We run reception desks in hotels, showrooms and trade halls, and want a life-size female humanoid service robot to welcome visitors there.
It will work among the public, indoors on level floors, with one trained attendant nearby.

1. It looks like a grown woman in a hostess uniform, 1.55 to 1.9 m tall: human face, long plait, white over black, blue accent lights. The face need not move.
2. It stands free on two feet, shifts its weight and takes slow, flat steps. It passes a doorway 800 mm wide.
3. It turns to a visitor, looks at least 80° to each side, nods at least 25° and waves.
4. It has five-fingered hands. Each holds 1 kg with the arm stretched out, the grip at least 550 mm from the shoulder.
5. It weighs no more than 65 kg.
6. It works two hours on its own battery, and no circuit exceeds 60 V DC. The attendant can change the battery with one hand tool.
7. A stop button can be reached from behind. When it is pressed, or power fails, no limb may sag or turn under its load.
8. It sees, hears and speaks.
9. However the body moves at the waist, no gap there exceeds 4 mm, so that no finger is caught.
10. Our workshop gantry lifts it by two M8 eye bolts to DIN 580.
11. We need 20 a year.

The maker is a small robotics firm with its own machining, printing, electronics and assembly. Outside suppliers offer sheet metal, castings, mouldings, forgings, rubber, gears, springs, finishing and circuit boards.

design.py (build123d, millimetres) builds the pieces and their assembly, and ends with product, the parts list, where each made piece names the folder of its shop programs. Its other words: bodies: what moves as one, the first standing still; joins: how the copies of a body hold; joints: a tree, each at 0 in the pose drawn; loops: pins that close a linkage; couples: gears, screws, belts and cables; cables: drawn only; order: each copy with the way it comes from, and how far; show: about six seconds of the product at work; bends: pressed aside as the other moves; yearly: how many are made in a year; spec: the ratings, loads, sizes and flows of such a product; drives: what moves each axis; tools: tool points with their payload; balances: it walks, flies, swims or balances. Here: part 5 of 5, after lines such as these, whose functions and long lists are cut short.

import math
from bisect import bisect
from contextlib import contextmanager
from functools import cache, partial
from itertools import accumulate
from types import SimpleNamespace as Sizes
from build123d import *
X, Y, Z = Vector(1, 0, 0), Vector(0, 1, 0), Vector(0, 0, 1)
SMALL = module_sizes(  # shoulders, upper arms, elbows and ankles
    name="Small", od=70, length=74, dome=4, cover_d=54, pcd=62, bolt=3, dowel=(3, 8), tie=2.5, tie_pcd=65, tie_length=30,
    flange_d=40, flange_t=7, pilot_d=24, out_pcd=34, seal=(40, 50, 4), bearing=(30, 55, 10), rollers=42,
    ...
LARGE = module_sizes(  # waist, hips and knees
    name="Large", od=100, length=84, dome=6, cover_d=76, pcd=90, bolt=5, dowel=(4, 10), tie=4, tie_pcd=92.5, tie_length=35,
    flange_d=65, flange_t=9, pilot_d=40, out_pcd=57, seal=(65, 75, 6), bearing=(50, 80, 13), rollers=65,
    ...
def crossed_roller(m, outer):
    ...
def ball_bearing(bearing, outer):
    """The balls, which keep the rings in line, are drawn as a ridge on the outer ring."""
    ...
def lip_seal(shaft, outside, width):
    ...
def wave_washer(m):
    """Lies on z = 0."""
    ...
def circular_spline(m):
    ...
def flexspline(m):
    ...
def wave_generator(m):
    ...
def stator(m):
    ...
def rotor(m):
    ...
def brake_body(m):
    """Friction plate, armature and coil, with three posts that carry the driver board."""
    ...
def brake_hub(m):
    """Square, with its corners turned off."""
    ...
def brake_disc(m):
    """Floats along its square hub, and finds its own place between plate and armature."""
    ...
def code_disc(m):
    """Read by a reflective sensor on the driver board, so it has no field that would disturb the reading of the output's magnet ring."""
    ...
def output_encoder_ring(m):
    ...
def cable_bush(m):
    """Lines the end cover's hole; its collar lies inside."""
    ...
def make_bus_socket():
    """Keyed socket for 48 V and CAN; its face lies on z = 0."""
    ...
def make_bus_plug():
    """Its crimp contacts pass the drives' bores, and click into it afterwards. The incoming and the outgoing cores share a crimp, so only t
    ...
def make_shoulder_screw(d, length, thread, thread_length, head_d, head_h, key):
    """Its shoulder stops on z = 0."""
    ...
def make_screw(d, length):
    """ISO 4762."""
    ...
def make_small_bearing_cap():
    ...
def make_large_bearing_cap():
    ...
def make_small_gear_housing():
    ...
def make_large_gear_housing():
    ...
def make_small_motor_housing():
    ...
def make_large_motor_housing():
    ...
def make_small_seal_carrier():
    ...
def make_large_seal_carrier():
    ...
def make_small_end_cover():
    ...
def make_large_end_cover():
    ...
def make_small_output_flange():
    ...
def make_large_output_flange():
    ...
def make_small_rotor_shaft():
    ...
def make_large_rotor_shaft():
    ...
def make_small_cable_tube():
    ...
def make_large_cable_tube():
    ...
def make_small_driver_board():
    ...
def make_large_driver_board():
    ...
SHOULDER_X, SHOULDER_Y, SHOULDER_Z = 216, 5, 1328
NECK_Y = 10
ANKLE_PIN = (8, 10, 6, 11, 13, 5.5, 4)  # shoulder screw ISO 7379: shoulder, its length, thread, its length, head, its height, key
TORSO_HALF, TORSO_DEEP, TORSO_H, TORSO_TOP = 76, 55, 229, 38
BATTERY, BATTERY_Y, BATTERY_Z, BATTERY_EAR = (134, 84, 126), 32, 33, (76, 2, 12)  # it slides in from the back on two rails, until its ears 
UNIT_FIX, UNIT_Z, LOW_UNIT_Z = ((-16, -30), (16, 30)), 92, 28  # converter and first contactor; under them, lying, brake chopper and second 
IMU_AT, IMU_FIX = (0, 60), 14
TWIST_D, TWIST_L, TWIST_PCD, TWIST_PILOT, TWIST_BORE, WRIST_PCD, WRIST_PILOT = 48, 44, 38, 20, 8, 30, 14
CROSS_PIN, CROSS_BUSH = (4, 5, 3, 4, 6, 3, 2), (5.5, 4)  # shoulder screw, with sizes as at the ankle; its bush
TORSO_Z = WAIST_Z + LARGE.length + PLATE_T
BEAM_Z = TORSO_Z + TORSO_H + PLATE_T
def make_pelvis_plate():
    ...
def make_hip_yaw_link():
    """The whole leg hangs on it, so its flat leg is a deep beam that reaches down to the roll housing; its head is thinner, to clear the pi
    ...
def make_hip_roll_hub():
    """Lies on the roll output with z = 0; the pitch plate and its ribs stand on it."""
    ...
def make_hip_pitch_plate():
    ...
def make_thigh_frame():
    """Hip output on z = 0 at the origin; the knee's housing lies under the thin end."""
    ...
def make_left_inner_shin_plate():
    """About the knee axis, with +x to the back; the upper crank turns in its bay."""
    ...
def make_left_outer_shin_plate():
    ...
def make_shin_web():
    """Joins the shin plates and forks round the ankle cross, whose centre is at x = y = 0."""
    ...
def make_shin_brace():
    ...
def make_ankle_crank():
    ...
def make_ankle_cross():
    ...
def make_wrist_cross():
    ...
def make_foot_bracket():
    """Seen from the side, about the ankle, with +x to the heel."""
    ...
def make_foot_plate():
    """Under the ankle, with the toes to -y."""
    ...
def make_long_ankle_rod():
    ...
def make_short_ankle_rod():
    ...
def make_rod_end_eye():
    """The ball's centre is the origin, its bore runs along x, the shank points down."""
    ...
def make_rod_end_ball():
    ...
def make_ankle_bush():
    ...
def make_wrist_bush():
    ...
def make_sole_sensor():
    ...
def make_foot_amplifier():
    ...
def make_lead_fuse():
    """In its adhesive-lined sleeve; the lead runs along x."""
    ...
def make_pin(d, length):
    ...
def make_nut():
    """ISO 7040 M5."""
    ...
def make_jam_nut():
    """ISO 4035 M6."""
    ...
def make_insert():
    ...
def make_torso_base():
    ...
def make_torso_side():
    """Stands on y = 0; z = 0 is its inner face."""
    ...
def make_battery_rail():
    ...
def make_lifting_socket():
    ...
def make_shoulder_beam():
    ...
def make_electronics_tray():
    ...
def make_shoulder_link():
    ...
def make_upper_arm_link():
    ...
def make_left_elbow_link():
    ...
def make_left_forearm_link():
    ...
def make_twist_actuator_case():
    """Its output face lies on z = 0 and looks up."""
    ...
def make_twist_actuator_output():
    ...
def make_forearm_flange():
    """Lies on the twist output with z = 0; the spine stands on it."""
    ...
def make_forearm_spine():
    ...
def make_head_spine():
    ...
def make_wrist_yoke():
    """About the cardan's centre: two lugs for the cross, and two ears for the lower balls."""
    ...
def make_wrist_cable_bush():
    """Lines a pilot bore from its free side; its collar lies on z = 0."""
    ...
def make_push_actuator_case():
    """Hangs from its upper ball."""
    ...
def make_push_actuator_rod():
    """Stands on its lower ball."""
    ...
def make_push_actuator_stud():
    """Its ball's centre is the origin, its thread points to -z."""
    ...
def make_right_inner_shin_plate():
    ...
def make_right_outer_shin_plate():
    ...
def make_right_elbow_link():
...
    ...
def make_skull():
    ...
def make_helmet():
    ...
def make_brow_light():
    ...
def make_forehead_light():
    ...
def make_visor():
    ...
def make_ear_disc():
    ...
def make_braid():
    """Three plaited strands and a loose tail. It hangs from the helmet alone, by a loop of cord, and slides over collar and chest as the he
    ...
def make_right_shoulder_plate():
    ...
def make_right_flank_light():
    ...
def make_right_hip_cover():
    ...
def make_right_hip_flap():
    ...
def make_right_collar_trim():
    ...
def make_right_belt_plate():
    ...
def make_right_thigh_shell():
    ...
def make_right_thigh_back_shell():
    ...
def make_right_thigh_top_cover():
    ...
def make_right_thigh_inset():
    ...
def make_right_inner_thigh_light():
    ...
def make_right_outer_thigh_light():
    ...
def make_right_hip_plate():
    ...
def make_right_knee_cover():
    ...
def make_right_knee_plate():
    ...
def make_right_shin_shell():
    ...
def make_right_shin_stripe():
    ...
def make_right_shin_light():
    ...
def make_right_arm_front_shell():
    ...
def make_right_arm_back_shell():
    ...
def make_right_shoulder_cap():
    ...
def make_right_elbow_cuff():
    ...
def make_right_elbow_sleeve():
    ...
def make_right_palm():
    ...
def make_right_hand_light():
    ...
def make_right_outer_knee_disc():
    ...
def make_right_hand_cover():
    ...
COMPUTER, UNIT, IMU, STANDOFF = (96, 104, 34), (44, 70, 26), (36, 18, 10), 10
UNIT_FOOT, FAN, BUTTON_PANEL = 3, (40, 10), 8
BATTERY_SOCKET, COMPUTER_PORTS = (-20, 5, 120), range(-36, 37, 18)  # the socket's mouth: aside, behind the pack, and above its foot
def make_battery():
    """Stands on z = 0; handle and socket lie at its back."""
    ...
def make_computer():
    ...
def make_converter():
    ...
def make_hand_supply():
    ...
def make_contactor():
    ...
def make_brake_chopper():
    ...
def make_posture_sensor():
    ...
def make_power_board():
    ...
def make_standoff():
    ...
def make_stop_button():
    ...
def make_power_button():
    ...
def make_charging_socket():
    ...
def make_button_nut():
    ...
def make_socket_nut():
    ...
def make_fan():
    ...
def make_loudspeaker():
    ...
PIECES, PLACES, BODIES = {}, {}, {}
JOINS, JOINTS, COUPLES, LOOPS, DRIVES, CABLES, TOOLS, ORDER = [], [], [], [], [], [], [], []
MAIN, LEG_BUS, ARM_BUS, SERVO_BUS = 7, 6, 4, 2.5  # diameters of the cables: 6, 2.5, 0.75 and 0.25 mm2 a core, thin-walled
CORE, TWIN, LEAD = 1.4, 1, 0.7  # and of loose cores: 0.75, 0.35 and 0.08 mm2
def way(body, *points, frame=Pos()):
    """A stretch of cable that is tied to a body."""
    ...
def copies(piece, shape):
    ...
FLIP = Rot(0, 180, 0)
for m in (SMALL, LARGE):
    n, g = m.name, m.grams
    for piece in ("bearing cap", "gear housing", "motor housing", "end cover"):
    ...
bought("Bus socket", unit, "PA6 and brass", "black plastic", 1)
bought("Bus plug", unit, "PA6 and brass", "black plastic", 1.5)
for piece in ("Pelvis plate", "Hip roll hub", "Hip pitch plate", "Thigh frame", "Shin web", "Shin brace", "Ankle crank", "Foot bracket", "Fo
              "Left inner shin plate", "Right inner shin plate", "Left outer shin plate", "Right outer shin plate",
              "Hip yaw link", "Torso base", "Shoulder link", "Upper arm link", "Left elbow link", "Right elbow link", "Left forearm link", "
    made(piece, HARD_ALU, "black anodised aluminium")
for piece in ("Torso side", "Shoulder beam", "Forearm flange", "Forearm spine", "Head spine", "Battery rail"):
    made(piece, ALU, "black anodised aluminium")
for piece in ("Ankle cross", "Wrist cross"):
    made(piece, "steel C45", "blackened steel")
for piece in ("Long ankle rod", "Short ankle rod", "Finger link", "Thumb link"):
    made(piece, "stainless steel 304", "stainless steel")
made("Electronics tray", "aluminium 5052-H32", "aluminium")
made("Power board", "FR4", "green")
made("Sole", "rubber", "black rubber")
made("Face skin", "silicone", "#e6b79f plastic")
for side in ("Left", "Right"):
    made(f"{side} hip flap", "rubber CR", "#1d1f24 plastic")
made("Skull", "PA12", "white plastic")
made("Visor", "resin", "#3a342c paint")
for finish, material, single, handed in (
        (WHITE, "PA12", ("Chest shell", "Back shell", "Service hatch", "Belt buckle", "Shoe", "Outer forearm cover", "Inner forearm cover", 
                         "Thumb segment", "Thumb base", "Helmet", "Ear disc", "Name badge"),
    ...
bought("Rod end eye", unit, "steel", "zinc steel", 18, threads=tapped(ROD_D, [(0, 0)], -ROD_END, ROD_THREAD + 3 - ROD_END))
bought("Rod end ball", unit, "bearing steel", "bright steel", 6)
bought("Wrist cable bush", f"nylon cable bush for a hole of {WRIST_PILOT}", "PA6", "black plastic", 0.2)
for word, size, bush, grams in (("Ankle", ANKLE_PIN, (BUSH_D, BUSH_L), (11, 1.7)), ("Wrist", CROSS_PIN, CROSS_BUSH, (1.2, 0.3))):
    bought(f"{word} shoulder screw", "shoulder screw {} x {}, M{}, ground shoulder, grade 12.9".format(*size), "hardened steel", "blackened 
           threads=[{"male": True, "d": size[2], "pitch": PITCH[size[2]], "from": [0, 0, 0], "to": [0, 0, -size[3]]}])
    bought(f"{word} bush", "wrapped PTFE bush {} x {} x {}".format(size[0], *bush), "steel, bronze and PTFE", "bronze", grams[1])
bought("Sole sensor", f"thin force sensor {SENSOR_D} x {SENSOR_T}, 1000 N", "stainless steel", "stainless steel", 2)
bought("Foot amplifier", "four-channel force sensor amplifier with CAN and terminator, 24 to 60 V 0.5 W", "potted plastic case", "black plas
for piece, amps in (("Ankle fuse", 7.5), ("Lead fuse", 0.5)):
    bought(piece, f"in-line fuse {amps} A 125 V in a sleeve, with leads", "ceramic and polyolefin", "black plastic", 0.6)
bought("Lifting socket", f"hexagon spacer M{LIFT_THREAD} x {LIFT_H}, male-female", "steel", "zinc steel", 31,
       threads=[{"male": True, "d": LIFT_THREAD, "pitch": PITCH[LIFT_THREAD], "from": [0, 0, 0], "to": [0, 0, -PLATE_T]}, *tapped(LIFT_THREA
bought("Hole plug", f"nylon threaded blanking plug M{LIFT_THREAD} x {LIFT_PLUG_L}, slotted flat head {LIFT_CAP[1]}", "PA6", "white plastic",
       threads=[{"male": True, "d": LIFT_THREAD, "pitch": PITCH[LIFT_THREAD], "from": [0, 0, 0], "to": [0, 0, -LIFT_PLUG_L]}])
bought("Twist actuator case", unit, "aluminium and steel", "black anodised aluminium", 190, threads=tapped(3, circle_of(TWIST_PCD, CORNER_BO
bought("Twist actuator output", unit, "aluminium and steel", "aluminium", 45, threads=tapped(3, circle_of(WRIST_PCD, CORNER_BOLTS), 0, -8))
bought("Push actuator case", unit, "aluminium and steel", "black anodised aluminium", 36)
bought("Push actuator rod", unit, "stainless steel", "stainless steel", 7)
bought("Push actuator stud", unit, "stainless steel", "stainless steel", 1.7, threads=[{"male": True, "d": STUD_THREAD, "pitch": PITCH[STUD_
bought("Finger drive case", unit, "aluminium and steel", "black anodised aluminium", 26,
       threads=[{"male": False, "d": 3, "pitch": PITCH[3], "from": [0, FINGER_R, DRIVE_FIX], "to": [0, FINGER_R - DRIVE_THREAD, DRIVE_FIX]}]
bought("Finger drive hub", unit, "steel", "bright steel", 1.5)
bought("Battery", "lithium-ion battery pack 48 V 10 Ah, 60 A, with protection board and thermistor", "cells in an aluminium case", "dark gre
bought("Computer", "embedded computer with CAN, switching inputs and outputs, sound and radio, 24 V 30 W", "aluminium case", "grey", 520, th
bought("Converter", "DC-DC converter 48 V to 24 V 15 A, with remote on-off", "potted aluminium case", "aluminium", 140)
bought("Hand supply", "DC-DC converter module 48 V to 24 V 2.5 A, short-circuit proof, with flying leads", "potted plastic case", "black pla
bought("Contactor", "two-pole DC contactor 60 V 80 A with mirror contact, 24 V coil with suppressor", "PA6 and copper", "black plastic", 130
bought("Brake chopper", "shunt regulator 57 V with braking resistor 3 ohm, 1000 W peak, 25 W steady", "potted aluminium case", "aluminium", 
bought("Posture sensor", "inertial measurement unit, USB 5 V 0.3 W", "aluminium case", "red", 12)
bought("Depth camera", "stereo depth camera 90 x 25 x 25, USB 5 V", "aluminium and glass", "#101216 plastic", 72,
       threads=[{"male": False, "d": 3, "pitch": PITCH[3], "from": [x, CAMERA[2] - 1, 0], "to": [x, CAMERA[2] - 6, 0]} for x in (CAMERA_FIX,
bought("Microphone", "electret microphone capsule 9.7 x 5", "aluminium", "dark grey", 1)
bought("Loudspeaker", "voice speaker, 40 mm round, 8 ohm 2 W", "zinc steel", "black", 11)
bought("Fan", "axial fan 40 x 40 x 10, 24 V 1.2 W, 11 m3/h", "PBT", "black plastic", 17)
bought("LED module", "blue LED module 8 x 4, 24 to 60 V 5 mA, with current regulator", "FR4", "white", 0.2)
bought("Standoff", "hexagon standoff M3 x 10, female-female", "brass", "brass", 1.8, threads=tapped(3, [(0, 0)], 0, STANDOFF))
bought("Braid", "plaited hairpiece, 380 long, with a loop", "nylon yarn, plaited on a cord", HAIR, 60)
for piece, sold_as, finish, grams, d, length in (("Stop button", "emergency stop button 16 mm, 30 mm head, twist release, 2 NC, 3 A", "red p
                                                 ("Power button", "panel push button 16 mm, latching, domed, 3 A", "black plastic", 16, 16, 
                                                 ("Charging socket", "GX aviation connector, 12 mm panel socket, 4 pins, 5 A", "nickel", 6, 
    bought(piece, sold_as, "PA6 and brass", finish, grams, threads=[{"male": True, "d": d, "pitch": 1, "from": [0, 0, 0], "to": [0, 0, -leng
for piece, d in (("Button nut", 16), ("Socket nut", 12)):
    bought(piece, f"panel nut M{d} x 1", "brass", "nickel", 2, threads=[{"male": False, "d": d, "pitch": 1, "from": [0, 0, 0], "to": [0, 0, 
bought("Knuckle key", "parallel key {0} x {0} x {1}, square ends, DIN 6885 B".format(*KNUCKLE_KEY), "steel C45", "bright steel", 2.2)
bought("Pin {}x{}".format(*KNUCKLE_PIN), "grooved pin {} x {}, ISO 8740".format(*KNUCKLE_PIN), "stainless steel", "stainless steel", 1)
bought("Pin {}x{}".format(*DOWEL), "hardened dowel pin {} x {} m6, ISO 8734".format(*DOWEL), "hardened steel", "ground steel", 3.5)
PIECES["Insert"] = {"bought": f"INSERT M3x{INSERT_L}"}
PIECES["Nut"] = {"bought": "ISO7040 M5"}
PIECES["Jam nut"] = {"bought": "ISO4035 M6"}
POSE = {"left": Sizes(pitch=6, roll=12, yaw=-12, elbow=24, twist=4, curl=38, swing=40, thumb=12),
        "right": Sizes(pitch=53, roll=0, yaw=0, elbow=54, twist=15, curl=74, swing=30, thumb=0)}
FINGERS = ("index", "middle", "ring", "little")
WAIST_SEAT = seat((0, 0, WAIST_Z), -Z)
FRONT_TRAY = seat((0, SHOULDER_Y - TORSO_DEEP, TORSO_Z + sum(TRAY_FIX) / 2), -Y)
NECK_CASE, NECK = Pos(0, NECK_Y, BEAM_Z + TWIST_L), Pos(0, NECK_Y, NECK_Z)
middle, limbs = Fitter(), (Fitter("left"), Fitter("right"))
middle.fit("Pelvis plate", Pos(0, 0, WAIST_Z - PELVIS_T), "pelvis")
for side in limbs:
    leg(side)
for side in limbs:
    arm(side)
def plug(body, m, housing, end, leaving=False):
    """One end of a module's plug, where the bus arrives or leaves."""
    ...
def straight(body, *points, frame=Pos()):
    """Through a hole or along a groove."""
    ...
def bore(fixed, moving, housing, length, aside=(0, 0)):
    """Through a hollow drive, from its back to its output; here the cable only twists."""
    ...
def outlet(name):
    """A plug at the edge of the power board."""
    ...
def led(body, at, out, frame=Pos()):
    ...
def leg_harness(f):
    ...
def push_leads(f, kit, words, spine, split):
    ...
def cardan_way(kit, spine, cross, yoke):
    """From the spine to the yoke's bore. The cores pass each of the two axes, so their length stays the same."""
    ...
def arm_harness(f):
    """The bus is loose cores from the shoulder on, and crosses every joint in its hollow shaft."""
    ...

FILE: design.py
def torso_harness(f):
    ports = [straight("torso", (x, COMPUTER[1] / 2 + 4, 11), (x, COMPUTER[1] / 2 - 6, 11), frame=FRONT_TRAY * FLIP) for x in COMPUTER_PORTS]
    unit_x, unit_y, unit_z, low_z = TORSO_HALF + UNIT[2] / 2, SHOULDER_Y - UNIT[0] / 2, TORSO_Z + UNIT_Z, TORSO_Z + LOW_UNIT_Z + UNIT[0] / 2
    socket = Vector(BATTERY_SOCKET) + Vector(0, BATTERY_Y + BATTERY[1] / 2, TORSO_Z + BATTERY_Z)
    f.cable(MAIN, outlet("battery"), way("torso", (-2, -58, 1304), (-6, -38, 1314), (-18, 52, 1315), (-20, 72, 1307)), [("torso", socket, -Z)], finish="red plastic")
    f.cable(ARM_BUS, outlet("charger"), way("torso", (26, -58, 1308), (10, -20, 1324), (-36, 52, 1333), (CHARGE_AT[0], BACK_PAD + PANEL_T - 14, CHARGE_AT[1])))
    f.cable(ARM_BUS + 1, outlet("converter"), way("torso", (80, -59, 1253), (88, -38, 1244), (unit_x, unit_y, unit_z + 10)))
    f.cable(ARM_BUS, outlet("chopper"), way("torso", (80, -59, 1233), (89, -38, 1221), (90, -23, 1205), (90, -16, low_z)))
    f.cable(MAIN, outlet("contactors"), way("torso", (-82, -57, 1254), (-89, -37, 1245), (-unit_x, unit_y, unit_z + 10)), finish="red plastic")
    f.cable(ARM_BUS + 1, outlet("coils"), way("torso", (-80, -59, 1232), (-88, -38, 1224), (-unit_x, unit_y, unit_z - 10)))
    for d, y, finish in ((MAIN, -5, "red plastic"), (ARM_BUS + 1, 12, "black rubber")):  # on to the second contactor
        f.cable(d, way("torso", (-unit_x, y, unit_z - 22), (-unit_x, y, low_z)), finish=finish)
    f.cable(SERVO_BUS + 1, outlet("stop button"), way("torso", (-84, -59, 1207), (-97, -38, 1195), (-99, 22, 1197), (-93, 52, 1226), (-85, 64, 1280), (-76, 70, 1324), (-48, 56, 1346), (-12, 52, 1338)),
            [("torso", Vector(STOP_AT[0], BACK_PAD + PANEL_T - 30, STOP_AT[1]), Y)])
    f.twin(TWIN, outlet("fan"), way("torso", (84, -60, 1214), (97, -38, 1195), (99, 22, 1197), (93, 52, 1226), (85, 72, 1280), (80, 84, 1320), (FAN_AT[0] + FAN[0] / 2, BACK_PAD - 5, FAN_AT[1] - 8)))
    f.twin(TWIN, outlet("power button"), way("torso", (-10, -62, 1160), (-4, -61, 1138), (0, BUTTON_Y + 26, BUTTON_Z)))
    f.cable(ARM_BUS, outlet("computer"), way("torso", (-24, -61, 1298), (-21, -51, 1303), (-19, -42, 1299)), ports[3])
    f.cable(ARM_BUS - 0.5, way("torso", (-6, CAMERA_Y + CAMERA[2], CAMERA_Z), (-4, -36, 1358), (10, -34, 1330)), ports[1])
    f.twin(LEAD, way("torso", (0, -50, COLLAR_EYE_Z), (0, -39, COLLAR_EYE_Z), (2, -32, 1392), (4, -32, 1366), (8, -30, 1330), (3, -38, 1302)), ports[2])
    f.twin(TWIN, way("torso", Vector(SPEAKER_AT) - Y * 5.5, (-12, 80, 1118), (-24, 77, 1140), (-30, 56, 1150), (-52, -12, 1156), (-56, -28, 1184), (-56, -34, 1286), (-44, -38, 1300)), ports[4])
    f.cable(ARM_BUS, outlet("waist"), way("torso", (20, -64, 1160), (28, -61, 1135), (21, -55, 1122)), plug("torso", LARGE, WAIST_SEAT, 1))
    f.cable(SERVO_BUS, way("torso", (0, IMU_AT[1] - IMU[1] / 2, TORSO_Z + 6), (10, 36, 1146), (46, 0, 1152), (56, -26, 1182), (57, -34, 1286), (47, -38, 1302)), ports[0])
    lights = outlet("lights") + way("torso", (73, -70, 1210))
    f.twin(LEAD, lights, way("torso", (68, -84, 1260), (14, -68, 1312)), led("torso", (0, EMBLEM_BACK, 1320), -Y))
    f.twin(LEAD, lights, way("torso", (90, -56, 1226)), led("torso", (FLANK_BACK, *FLANK_LIGHT[1]), X))
    f.twin(LEAD, lights, way("torso", (60, -84, 1200), (-60, -84, 1200), (-94, -56, 1216)), led("torso", (-FLANK_BACK, *FLANK_LIGHT[1]), -X))
    f.twin(LEAD, lights, way("torso", (68, -72, 1176), (30, -66, 1104), (8, -62, 1090)), led("torso", (0, ARC_BACK, UPPER_ARC[0][1]), -Y))
    f.twin(LEAD, lights, way("torso", (66, -70, 1176), (6, -44, 1150), (0, -12, 1146)), bore("torso", "pelvis", WAIST_SEAT, LARGE.length + LARGE.dome, (0, 5.4)),
           way("pelvis", (0, -16, 1026), (0, -50, 1025)), led("pelvis", (0, ARC_BACK, LOWER_ARC[0][1]), -Y))
    tap, split = way("torso", (4, -4, 1352)), way("head", (0, -9, 60), frame=NECK)
    f.cable(SERVO_BUS, outlet("neck"), way("torso", (16, -60, 1310), (12, -24, 1338)), tap)
    f.twin(TWIN, tap, bore("torso", "neck", NECK_CASE, TWIST_L + 2), cardan_way(NECK, "head", "neck cross", "neck")[::-1], split)
    f.twin(TWIN, tap, way("torso", (1, 2, 1362), (0, NECK_Y + 3 - TWIST_PILOT / 2, BEAM_Z - 2)))
    push_leads(f, NECK, ("neck pitch", "neck roll"), "head", split)
    f.twin(LEAD, split, way("head", (0, -12, 110), (0, -46, 150), (0, -80, 180), frame=NECK), forehead := led("head", (0, BROW_LIGHT_BACK, 1620), -Y))
    f.twin(LEAD, forehead, way("head", (0, -88.5, 1612), (0, -93, 1598), (0, -96, 1586)), led("head", BROW_LED, -Y))


for side in limbs:
    leg_harness(side)
    arm_harness(side)
torso_harness(middle)


# ---------------------------------------------------------------- greeting a visitor
def limb(side, **moves):
    return {f"{side} {word.replace('_', ' ')}": angle for word, angle in moves.items()}


def grasp(side, curl, thumb, swing):
    pose = POSE[side]
    return {f"{side} {word} finger": curl - pose.curl for word in FINGERS} | limb(side, thumb=thumb - pose.thumb, thumb_swing=swing - pose.swing)


def leg_at(side, yaw=0, roll=0, pitch=0, knee=0, ankle=0, tilt=0):
    return limb(side, hip_yaw=yaw, hip_roll=roll, hip_pitch=pitch, knee=knee, ankle_pitch=ankle, ankle_roll=tilt)


def look(waist, yaw, pitch, roll, braid=(0, 0)):
    return {"waist": waist, "neck yaw": yaw, "neck pitch": pitch, "neck roll": roll, "braid.tilt": braid[0], "braid.lean": braid[1]}


def left_arm(*angles):
    return dict(zip([f"left {word}" for word in ARM_AXES], angles))


def right_arm(*angles):
    return dict(zip([f"right {word}" for word in ARM_AXES], angles))


ARM_AXES = ("shoulder pitch", "shoulder roll", "arm yaw", "elbow", "forearm twist", "wrist flexion", "wrist deviation")
RAISED, BACK = (6, 3, 6, 26, 20, 2), (-5, 2, -12, 46, 10, -10)
STEPS = [
    (0.9, leg_at("left", *RAISED) | leg_at("right") | look(10, 20, 0, 0, (8, -3)) | left_arm(25, 20, 20, 45, 20, 0, 0) | right_arm(0, 0, 0, 0, 0, 0, 0) | grasp("left", 5, 5, 5)),
    (0.9, leg_at("left", *BACK) | left_arm(55, 35, 45, 75, 55, -10, 20) | look(15, 30, 0, 8, (4, -5))),
    (0.6, leg_at("left", *RAISED) | left_arm(55, 35, 5, 75, 55, -10, -20) | look(15, 30, 5, 0, (11, -2))),
    (0.6, leg_at("left") | left_arm(55, 35, 45, 75, 55, -10, 20) | look(10, 20, 0, 0, (8, -3))),
    (1, leg_at("right", *RAISED) | left_arm(25, 20, 20, 40, 20, 0, 0) | look(-5, -10, 0, 0, (1, 3)) | right_arm(-5, 12, 12, -15, 25, -15, 10) | grasp("right", 5, 0, 10)),
    (0.9, leg_at("right", *BACK) | left_arm(0, 8, 0, 10, 0, 0, 0) | look(-20, -25, 5, -5, (7, 13)) | right_arm(5, 15, 15, -35, 40, -15, 0)),
    (1, leg_at("right", *RAISED) | grasp("right", 74, 0, 30) | grasp("left", 38, 12, 40)),
    (0.9, leg_at("right") | look(0, 0, 0, 0) | left_arm(0, 0, 0, 0, 0, 0, 0) | right_arm(0, 0, 0, 0, 0, 0, 0))]
SHOW = [{"move": pose, "light": True, "seconds": seconds} for (seconds, _), pose in zip(STEPS, accumulate((move for _, move in STEPS), lambda held, move: held | move))]

if __name__ == "__main__":
    assembly = Compound(children=[
        *copies("Pelvis plate", make_pelvis_plate()),  # Pelvis plate
        *copies("Large motor housing", make_large_motor_housing()),  # Large motor housing
        *copies("Large stator", stator(LARGE)),  # Large stator
        *copies("Bus socket", make_bus_socket()),  # Bus socket
        *copies("Bearing 6804 outer ring", ball_bearing(LARGE.nose, outer=True)),  # Bearing 6804 outer ring
        *copies("Bearing 6804 inner ring", ball_bearing(LARGE.nose, outer=False)),  # Bearing 6804 inner ring
        *copies("Large rotor shaft", make_large_rotor_shaft()),  # Large rotor shaft
        *copies("Large rotor", rotor(LARGE)),  # Large rotor
        *copies("Large seal carrier", make_large_seal_carrier()),  # Large seal carrier
        *copies("Large input seal", lip_seal(*LARGE.input_seal)),  # Large input seal
        *copies("Large wave generator", wave_generator(LARGE)),  # Large wave generator
        *copies("Large circular spline", circular_spline(LARGE)),  # Large circular spline
        *copies("Screw M3x16", make_screw(3, 16)),  # Screw M3x16
        *copies("Large bearing cap", make_large_bearing_cap()),  # Large bearing cap
        *copies("Large output bearing outer ring", crossed_roller(LARGE, outer=True)),  # Large output bearing outer ring
        *copies("Large output bearing inner ring", crossed_roller(LARGE, outer=False)),  # Large output bearing inner ring
        *copies("Large output seal", lip_seal(*LARGE.seal)),  # Large output seal
        *copies("Large output flange", make_large_output_flange()),  # Large output flange
        *copies("Large cable tube", make_large_cable_tube()),  # Large cable tube
        *copies("Large gear housing", make_large_gear_housing()),  # Large gear housing
        *copies("Large flexspline", flexspline(LARGE)),  # Large flexspline
        *copies("Screw M4x12", make_screw(4, 12)),  # Screw M4x12
        *copies("Large wave washer", wave_washer(LARGE)),  # Large wave washer
        *copies("Screw M4x35", make_screw(4, 35)),  # Screw M4x35
        *copies("Large brake body", brake_body(LARGE)),  # Large brake body
        *copies("Large brake disc", brake_disc(LARGE)),  # Large brake disc
        *copies("Large brake hub", brake_hub(LARGE)),  # Large brake hub
        *copies("Large code disc", code_disc(LARGE)),  # Large code disc
        *copies("Large driver board", make_large_driver_board()),  # Large driver board
        *copies("Screw M2.5x16", make_screw(2.5, 16)),  # Screw M2.5x16
        *copies("Large output encoder ring", output_encoder_ring(LARGE)),  # Large output encoder ring
        *copies("Large end cover", make_large_end_cover()),  # Large end cover
        *copies("Large cable bush", cable_bush(LARGE)),  # Large cable bush
        *copies("Pin 4x10", make_pin(4, 10)),  # Pin 4x10
        *copies("Screw M5x14", make_screw(5, 14)),  # Screw M5x14
        *copies("Hip yaw link", make_hip_yaw_link()),  # Hip yaw link
        *copies("Screw M5x20", make_screw(5, 20)),  # Screw M5x20
        *copies("Screw M5x18", make_screw(5, 18)),  # Screw M5x18
        *copies("Bus plug", make_bus_plug()),  # Bus plug
        *copies("Hip roll hub", make_hip_roll_hub()),  # Hip roll hub
        *copies("Pin 6x16", make_pin(6, 16)),  # Pin 6x16
        *copies("Hip pitch plate", make_hip_pitch_plate()),  # Hip pitch plate
        *copies("Screw M5x16", make_screw(5, 16)),  # Screw M5x16
        *copies("Thigh frame", make_thigh_frame()),  # Thigh frame
        *copies("Ankle fuse", make_lead_fuse()),  # Ankle fuse
        *copies("Lead fuse", make_lead_fuse()),  # Lead fuse
        *copies("Screw M5x12", make_screw(5, 12)),  # Screw M5x12
        *copies("Left inner shin plate", make_left_inner_shin_plate()),  # Left inner shin plate
        *copies("Small motor housing", make_small_motor_housing()),  # Small motor housing
        *copies("Small stator", stator(SMALL)),  # Small stator
        *copies("Bearing 6801 outer ring", ball_bearing(SMALL.tail, outer=True)),  # Bearing 6801 outer ring
        *copies("Bearing 6801 inner ring", ball_bearing(SMALL.tail, outer=False)),  # Bearing 6801 inner ring
        *copies("Small rotor shaft", make_small_rotor_shaft()),  # Small rotor shaft
        *copies("Small rotor", rotor(SMALL)),  # Small rotor
        *copies("Small seal carrier", make_small_seal_carrier()),  # Small seal carrier
        *copies("Small input seal", lip_seal(*SMALL.input_seal)),  # Small input seal
        *copies("Small wave generator", wave_generator(SMALL)),  # Small wave generator
        *copies("Small circular spline", circular_spline(SMALL)),  # Small circular spline
        *copies("Screw M3x14", make_screw(3, 14)),  # Screw M3x14
        *copies("Bearing 6800 outer ring", ball_bearing(SMALL.nose, outer=True)),  # Bearing 6800 outer ring
        *copies("Bearing 6800 inner ring", ball_bearing(SMALL.nose, outer=False)),  # Bearing 6800 inner ring
        *copies("Small bearing cap", make_small_bearing_cap()),  # Small bearing cap
        *copies("Small output bearing outer ring", crossed_roller(SMALL, outer=True)),  # Small output bearing outer ring
        *copies("Small output bearing inner ring", crossed_roller(SMALL, outer=False)),  # Small output bearing inner ring
        *copies("Small output seal", lip_seal(*SMALL.seal)),  # Small output seal
        *copies("Small output flange", make_small_output_flange()),  # Small output flange
        *copies("Small cable tube", make_small_cable_tube()),  # Small cable tube
        *copies("Small gear housing", make_small_gear_housing()),  # Small gear housing
        *copies("Small flexspline", flexspline(SMALL)),  # Small flexspline
        *copies("Screw M3x10", make_screw(3, 10)),  # Screw M3x10
        *copies("Small wave washer", wave_washer(SMALL)),  # Small wave washer
        *copies("Screw M2.5x30", make_screw(2.5, 30)),  # Screw M2.5x30
        *copies("Small brake body", brake_body(SMALL)),  # Small brake body
        *copies("Small brake disc", brake_disc(SMALL)),  # Small brake disc
        *copies("Small brake hub", brake_hub(SMALL)),  # Small brake hub
        *copies("Small code disc", code_disc(SMALL)),  # Small code disc
        *copies("Small driver board", make_small_driver_board()),  # Small driver board
        *copies("Screw M2x16", make_screw(2, 16)),  # Screw M2x16
        *copies("Small output encoder ring", output_encoder_ring(SMALL)),  # Small output encoder ring
        *copies("Small end cover", make_small_end_cover()),  # Small end cover
        *copies("Small cable bush", cable_bush(SMALL)),  # Small cable bush
        *copies("Pin 3x8", make_pin(3, 8)),  # Pin 3x8
        *copies("Shin web", make_shin_web()),  # Shin web
        *copies("Shin brace", make_shin_brace()),  # Shin brace
        *copies("Left outer shin plate", make_left_outer_shin_plate()),  # Left outer shin plate
        *copies("Ankle crank", make_ankle_crank()),  # Ankle crank
        *copies("Foot plate", make_foot_plate()),  # Foot plate
        *copies("Foot bracket", make_foot_bracket()),  # Foot bracket
        *copies("Foot amplifier", make_foot_amplifier()),  # Foot amplifier
        *copies("Sole sensor", make_sole_sensor()),  # Sole sensor
        *copies("Sole", make_sole()),  # Sole
        *copies("Ankle cross", make_ankle_cross()),  # Ankle cross
        *copies("Ankle bush", make_ankle_bush()),  # Ankle bush
        *copies("Ankle shoulder screw", make_shoulder_screw(*ANKLE_PIN)),  # Ankle shoulder screw
        *copies("Short ankle rod", make_short_ankle_rod()),  # Short ankle rod
        *copies("Jam nut", make_jam_nut()),  # Jam nut
        *copies("Rod end eye", make_rod_end_eye()),  # Rod end eye
        *copies("Rod end ball", make_rod_end_ball()),  # Rod end ball
        *copies("Screw M5x25", make_screw(5, 25)),  # Screw M5x25
        *copies("Long ankle rod", make_long_ankle_rod()),  # Long ankle rod
        *copies("Shoe", make_shoe()),  # Shoe
        *copies("Screw M5x30", make_screw(5, 30)),  # Screw M5x30
        *copies("Nut", make_nut()),  # Nut
        *copies("Inner knee disc", make_inner_knee_disc()),  # Inner knee disc
        *copies("Left outer knee disc", make_left_outer_knee_disc()),  # Left outer knee disc
        *copies("Left knee plate", make_left_knee_plate()),  # Left knee plate
        *copies("Left knee cover", make_left_knee_cover()),  # Left knee cover
        *copies("Screw M3x8", make_screw(3, 8)),  # Screw M3x8
        *copies("Left shin shell", make_left_shin_shell()),  # Left shin shell
        *copies("Insert", make_insert()),  # Insert
        *copies("Left shin stripe", make_left_shin_stripe()),  # Left shin stripe
        *copies("Left shin light", make_left_shin_light()),  # Left shin light
        *copies("LED module", make_led_module()),  # LED module
        *copies("Screw M3x18", make_screw(3, 18)),  # Screw M3x18
        *copies("Left thigh shell", make_left_thigh_shell()),  # Left thigh shell
        *copies("Left thigh top cover", make_left_thigh_top_cover()),  # Left thigh top cover
        *copies("Left thigh inset", make_left_thigh_inset()),  # Left thigh inset
        *copies("Left inner thigh light", make_left_inner_thigh_light()),  # Left inner thigh light
        *copies("Left outer thigh light", make_left_outer_thigh_light()),  # Left outer thigh light
        *copies("Screw M3x30", make_screw(3, 30)),  # Screw M3x30
        *copies("Left thigh back shell", make_left_thigh_back_shell()),  # Left thigh back shell
        *copies("Left hip plate", make_left_hip_plate()),  # Left hip plate
        *copies("Right inner shin plate", make_right_inner_shin_plate()),  # Right inner shin plate
        *copies("Right outer shin plate", make_right_outer_shin_plate()),  # Right outer shin plate
        *copies("Right outer knee disc", make_right_outer_knee_disc()),  # Right outer knee disc
        *copies("Right knee plate", make_right_knee_plate()),  # Right knee plate
        *copies("Right knee cover", make_right_knee_cover()),  # Right knee cover
        *copies("Right shin shell", make_right_shin_shell()),  # Right shin shell
        *copies("Right shin stripe", make_right_shin_stripe()),  # Right shin stripe
        *copies("Right shin light", make_right_shin_light()),  # Right shin light
        *copies("Right thigh shell", make_right_thigh_shell()),  # Right thigh shell
        *copies("Right thigh top cover", make_right_thigh_top_cover()),  # Right thigh top cover
        *copies("Right thigh inset", make_right_thigh_inset()),  # Right thigh inset
        *copies("Right inner thigh light", make_right_inner_thigh_light()),  # Right inner thigh light
        *copies("Right outer thigh light", make_right_outer_thigh_light()),  # Right outer thigh light
        *copies("Right thigh back shell", make_right_thigh_back_shell()),  # Right thigh back shell
        *copies("Right hip plate", make_right_hip_plate()),  # Right hip plate
        *copies("Pelvis front cover", make_pelvis_front_cover()),  # Pelvis front cover
        *copies("Belt buckle", make_belt_buckle()),  # Belt buckle
        *copies("Lower belly light", make_lower_belly_light()),  # Lower belly light
        *copies("Left hip flap", make_left_hip_flap()),  # Left hip flap
        *copies("Right hip flap", make_right_hip_flap()),  # Right hip flap
        *copies("Left hip cover", make_left_hip_cover()),  # Left hip cover
        *copies("Left belt plate", make_left_belt_plate()),  # Left belt plate
        *copies("Screw M3x6", make_screw(3, 6)),  # Screw M3x6
        *copies("Right hip cover", make_right_hip_cover()),  # Right hip cover
        *copies("Right belt plate", make_right_belt_plate()),  # Right belt plate
        *copies("Torso base", make_torso_base()),  # Torso base
        *copies("Posture sensor", make_posture_sensor()),  # Posture sensor
        *copies("Torso side", make_torso_side()),  # Torso side
        *copies("Converter", make_converter()),  # Converter
        *copies("Brake chopper", make_brake_chopper()),  # Brake chopper
        *copies("Battery rail", make_battery_rail()),  # Battery rail
        *copies("Screw M4x16", make_screw(4, 16)),  # Screw M4x16
        *copies("Contactor", make_contactor()),  # Contactor
        *copies("Shoulder beam", make_shoulder_beam()),  # Shoulder beam

        *copies("Twist actuator case", make_twist_actuator_case()),  # Twist actuator case
        *copies("Twist actuator output", make_twist_actuator_output()),  # Twist actuator output
        *copies("Lifting socket", make_lifting_socket()),  # Lifting socket
        *copies("Electronics tray", make_electronics_tray()),  # Electronics tray
        *copies("Computer", make_computer()),  # Computer
        *copies("Standoff", make_standoff()),  # Standoff
        *copies("Power board", make_power_board()),  # Power board
        *copies("Collar", make_collar()),  # Collar
        *copies("Depth camera", make_depth_camera()),  # Depth camera
        *copies("Microphone", make_microphone()),  # Microphone
        *copies("Left collar trim", make_left_collar_trim()),  # Left collar trim
        *copies("Right collar trim", make_right_collar_trim()),  # Right collar trim
        *copies("Chest shell", make_chest_shell()),  # Chest shell
        *copies("Chest light", make_chest_light()),  # Chest light
        *copies("Left flank light", make_left_flank_light()),  # Left flank light
        *copies("Right flank light", make_right_flank_light()),  # Right flank light
        *copies("Name badge", make_name_badge()),  # Name badge
        *copies("Front belly cover", make_front_belly_cover()),  # Front belly cover
        *copies("Upper belly light", make_upper_belly_light()),  # Upper belly light
        *copies("Power button", make_power_button()),  # Power button
        *copies("Button nut", make_button_nut()),  # Button nut
        *copies("Back shell", make_back_shell()),  # Back shell
        *copies("Back belly cover", make_back_belly_cover()),  # Back belly cover
        *copies("Loudspeaker", make_loudspeaker()),  # Loudspeaker
        *copies("Stop button", make_stop_button()),  # Stop button
        *copies("Charging socket", make_charging_socket()),  # Charging socket
        *copies("Socket nut", make_socket_nut()),  # Socket nut
        *copies("Fan", make_fan()),  # Fan
        *copies("Battery", make_battery()),  # Battery
        *copies("Service hatch", make_service_hatch()),  # Service hatch
        *copies("Left shoulder plate", make_left_shoulder_plate()),  # Left shoulder plate
        *copies("Hole plug", make_hole_plug()),  # Hole plug
        *copies("Right shoulder plate", make_right_shoulder_plate()),  # Right shoulder plate
        *copies("Shoulder link", make_shoulder_link()),  # Shoulder link
        *copies("Screw M3x12", make_screw(3, 12)),  # Screw M3x12
        *copies("Upper arm link", make_upper_arm_link()),  # Upper arm link
        *copies("Left elbow link", make_left_elbow_link()),  # Left elbow link
        *copies("Left elbow cuff", make_left_elbow_cuff()),  # Left elbow cuff
        *copies("Elbow ring", make_elbow_ring()),  # Elbow ring
        *copies("Elbow cap", make_elbow_cap()),  # Elbow cap
        *copies("Left forearm link", make_left_forearm_link()),  # Left forearm link
        *copies("Left elbow sleeve", make_left_elbow_sleeve()),  # Left elbow sleeve
        *copies("Forearm flange", make_forearm_flange()),  # Forearm flange
        *copies("Wrist cable bush", make_wrist_cable_bush()),  # Wrist cable bush
        *copies("Forearm spine", make_forearm_spine()),  # Forearm spine
        *copies("Hand supply", make_hand_supply()),  # Hand supply
        *copies("Left palm", make_left_palm()),  # Left palm
        *copies("Finger drive case", make_finger_drive_case()),  # Finger drive case
        *copies("Finger drive hub", make_finger_drive_hub()),  # Finger drive hub
        *copies("Pin 2x10", make_pin(2, 10)),  # Pin 2x10
        *copies("Finger link", make_finger_link()),  # Finger link
        *copies("Fingertip", make_fingertip()),  # Fingertip
        *copies("Finger segment", make_finger_segment()),  # Finger segment
        *copies("Knuckle key", make_knuckle_key()),  # Knuckle key
        *copies("Pin 3x18", make_pin(3, 18)),  # Pin 3x18
        *copies("Thumb base", make_thumb_base()),  # Thumb base
        *copies("Thumb link", make_thumb_link()),  # Thumb link
        *copies("Thumb tip", make_thumb_tip()),  # Thumb tip
        *copies("Thumb segment", make_thumb_segment()),  # Thumb segment
        *copies("Left hand cover", make_left_hand_cover()),  # Left hand cover
        *copies("Left hand light", make_left_hand_light()),  # Left hand light
        *copies("Wrist yoke", make_wrist_yoke()),  # Wrist yoke
        *copies("Wrist cross", make_wrist_cross()),  # Wrist cross
        *copies("Wrist bush", make_wrist_bush()),  # Wrist bush
        *copies("Wrist shoulder screw", make_shoulder_screw(*CROSS_PIN)),  # Wrist shoulder screw
        *copies("Push actuator case", make_push_actuator_case()),  # Push actuator case
        *copies("Push actuator rod", make_push_actuator_rod()),  # Push actuator rod
        *copies("Push actuator stud", make_push_actuator_stud()),  # Push actuator stud
        *copies("Outer forearm cover", make_outer_forearm_cover()),  # Outer forearm cover
        *copies("Inner forearm cover", make_inner_forearm_cover()),  # Inner forearm cover
        *copies("Forearm inset", make_forearm_inset()),  # Forearm inset
        *copies("Left arm front shell", make_left_arm_front_shell()),  # Left arm front shell
        *copies("Left arm back shell", make_left_arm_back_shell()),  # Left arm back shell
        *copies("Left shoulder cap", make_left_shoulder_cap()),  # Left shoulder cap
        *copies("Right elbow link", make_right_elbow_link()),  # Right elbow link
        *copies("Right elbow cuff", make_right_elbow_cuff()),  # Right elbow cuff
        *copies("Right forearm link", make_right_forearm_link()),  # Right forearm link
        *copies("Right elbow sleeve", make_right_elbow_sleeve()),  # Right elbow sleeve
        *copies("Right palm", make_right_palm()),  # Right palm
        *copies("Right hand cover", make_right_hand_cover()),  # Right hand cover
        *copies("Right hand light", make_right_hand_light()),  # Right hand light
        *copies("Right arm front shell", make_right_arm_front_shell()),  # Right arm front shell
        *copies("Right arm back shell", make_right_arm_back_shell()),  # Right arm back shell
        *copies("Right shoulder cap", make_right_shoulder_cap()),  # Right shoulder cap
        *copies("Head spine", make_head_spine()),  # Head spine
        *copies("Skull", make_skull()),  # Skull
        *copies("Face skin", make_face_skin()),  # Face skin
        *copies("Helmet", make_helmet()),  # Helmet
        *copies("Visor", make_visor()),  # Visor
        *copies("Brow light", make_brow_light()),  # Brow light
        *copies("Forehead light", make_forehead_light()),  # Forehead light
        *copies("Ear disc", make_ear_disc()),  # Ear disc
        *copies("Braid", make_braid()),  # Braid
    ])

product = {
    "name": "Hostess humanoid",
    "yearly": 20,
    "pieces": PIECES,
    "bodies": BODIES,
    "joins": JOINS,
    "joints": JOINTS,
    "loops": LOOPS,
    "couples": COUPLES,
    "drives": DRIVES,
    "tools": TOOLS,
    "balances": True,
    # Rails: battery, 48 V 10 Ah (54.6 V full), 40 A fuse on the power board; the charging socket reaches it through a 5 A fuse and a diode, so its pins are dead
    #   48 V drives: through two contactors in series. The computer closes the first, waits until 22 ohm have charged the drivers, and closes the second; it reads their mirror contacts.
    #     Each coil also runs through a contact of the stop button, which drops all drives and lets the brakes fall in; the computer then keeps them off until it is reset.
    #     The brake chopper holds this rail under 57 V. Fuses: 20 A a leg (12 A is usual), 7.5 A an arm, 5 A waist; in each leg 7.5 A for the ankle and 0.5 A for the thin leads
    #   24 V 15 A: from the converter, which the power button switches on; 3 A fuse for computer, fan and coils, 0.5 A for the lights
    #   24 V neck: through the contactors' second poles and a 2 A fuse
    #   24 V hand: from the current-limited hand supply in each forearm, for the push and finger servos, which have their own drivers and encoders, and the hand's light
    # Each joint module's driver board runs its motor (large 14 A, small 7 A) and its brake (48 V), and reads code disc and magnet ring;
    #   one bus (48 V, 0 V, CAN) runs from the power board through the modules' plugs of each limb, and one goes to the waist.
    #   Forearm twist servos, leg lights and the amplifiers of the sole sensors tap it. Each CAN chain ends in a 120 ohm terminator, which is not drawn
    # The computer is master of the four CAN buses; camera, posture sensor, microphone and loudspeaker have a cable each to its ports
    "cables": CABLES,
    "order": ORDER,
    "bends": [[f"{side} hip flap-1", f"{side} thigh top cover-1"] for side in ("Left", "Right")],
    "show": SHOW,
    "spec": {"grams": 56000, "volts": 48},
}
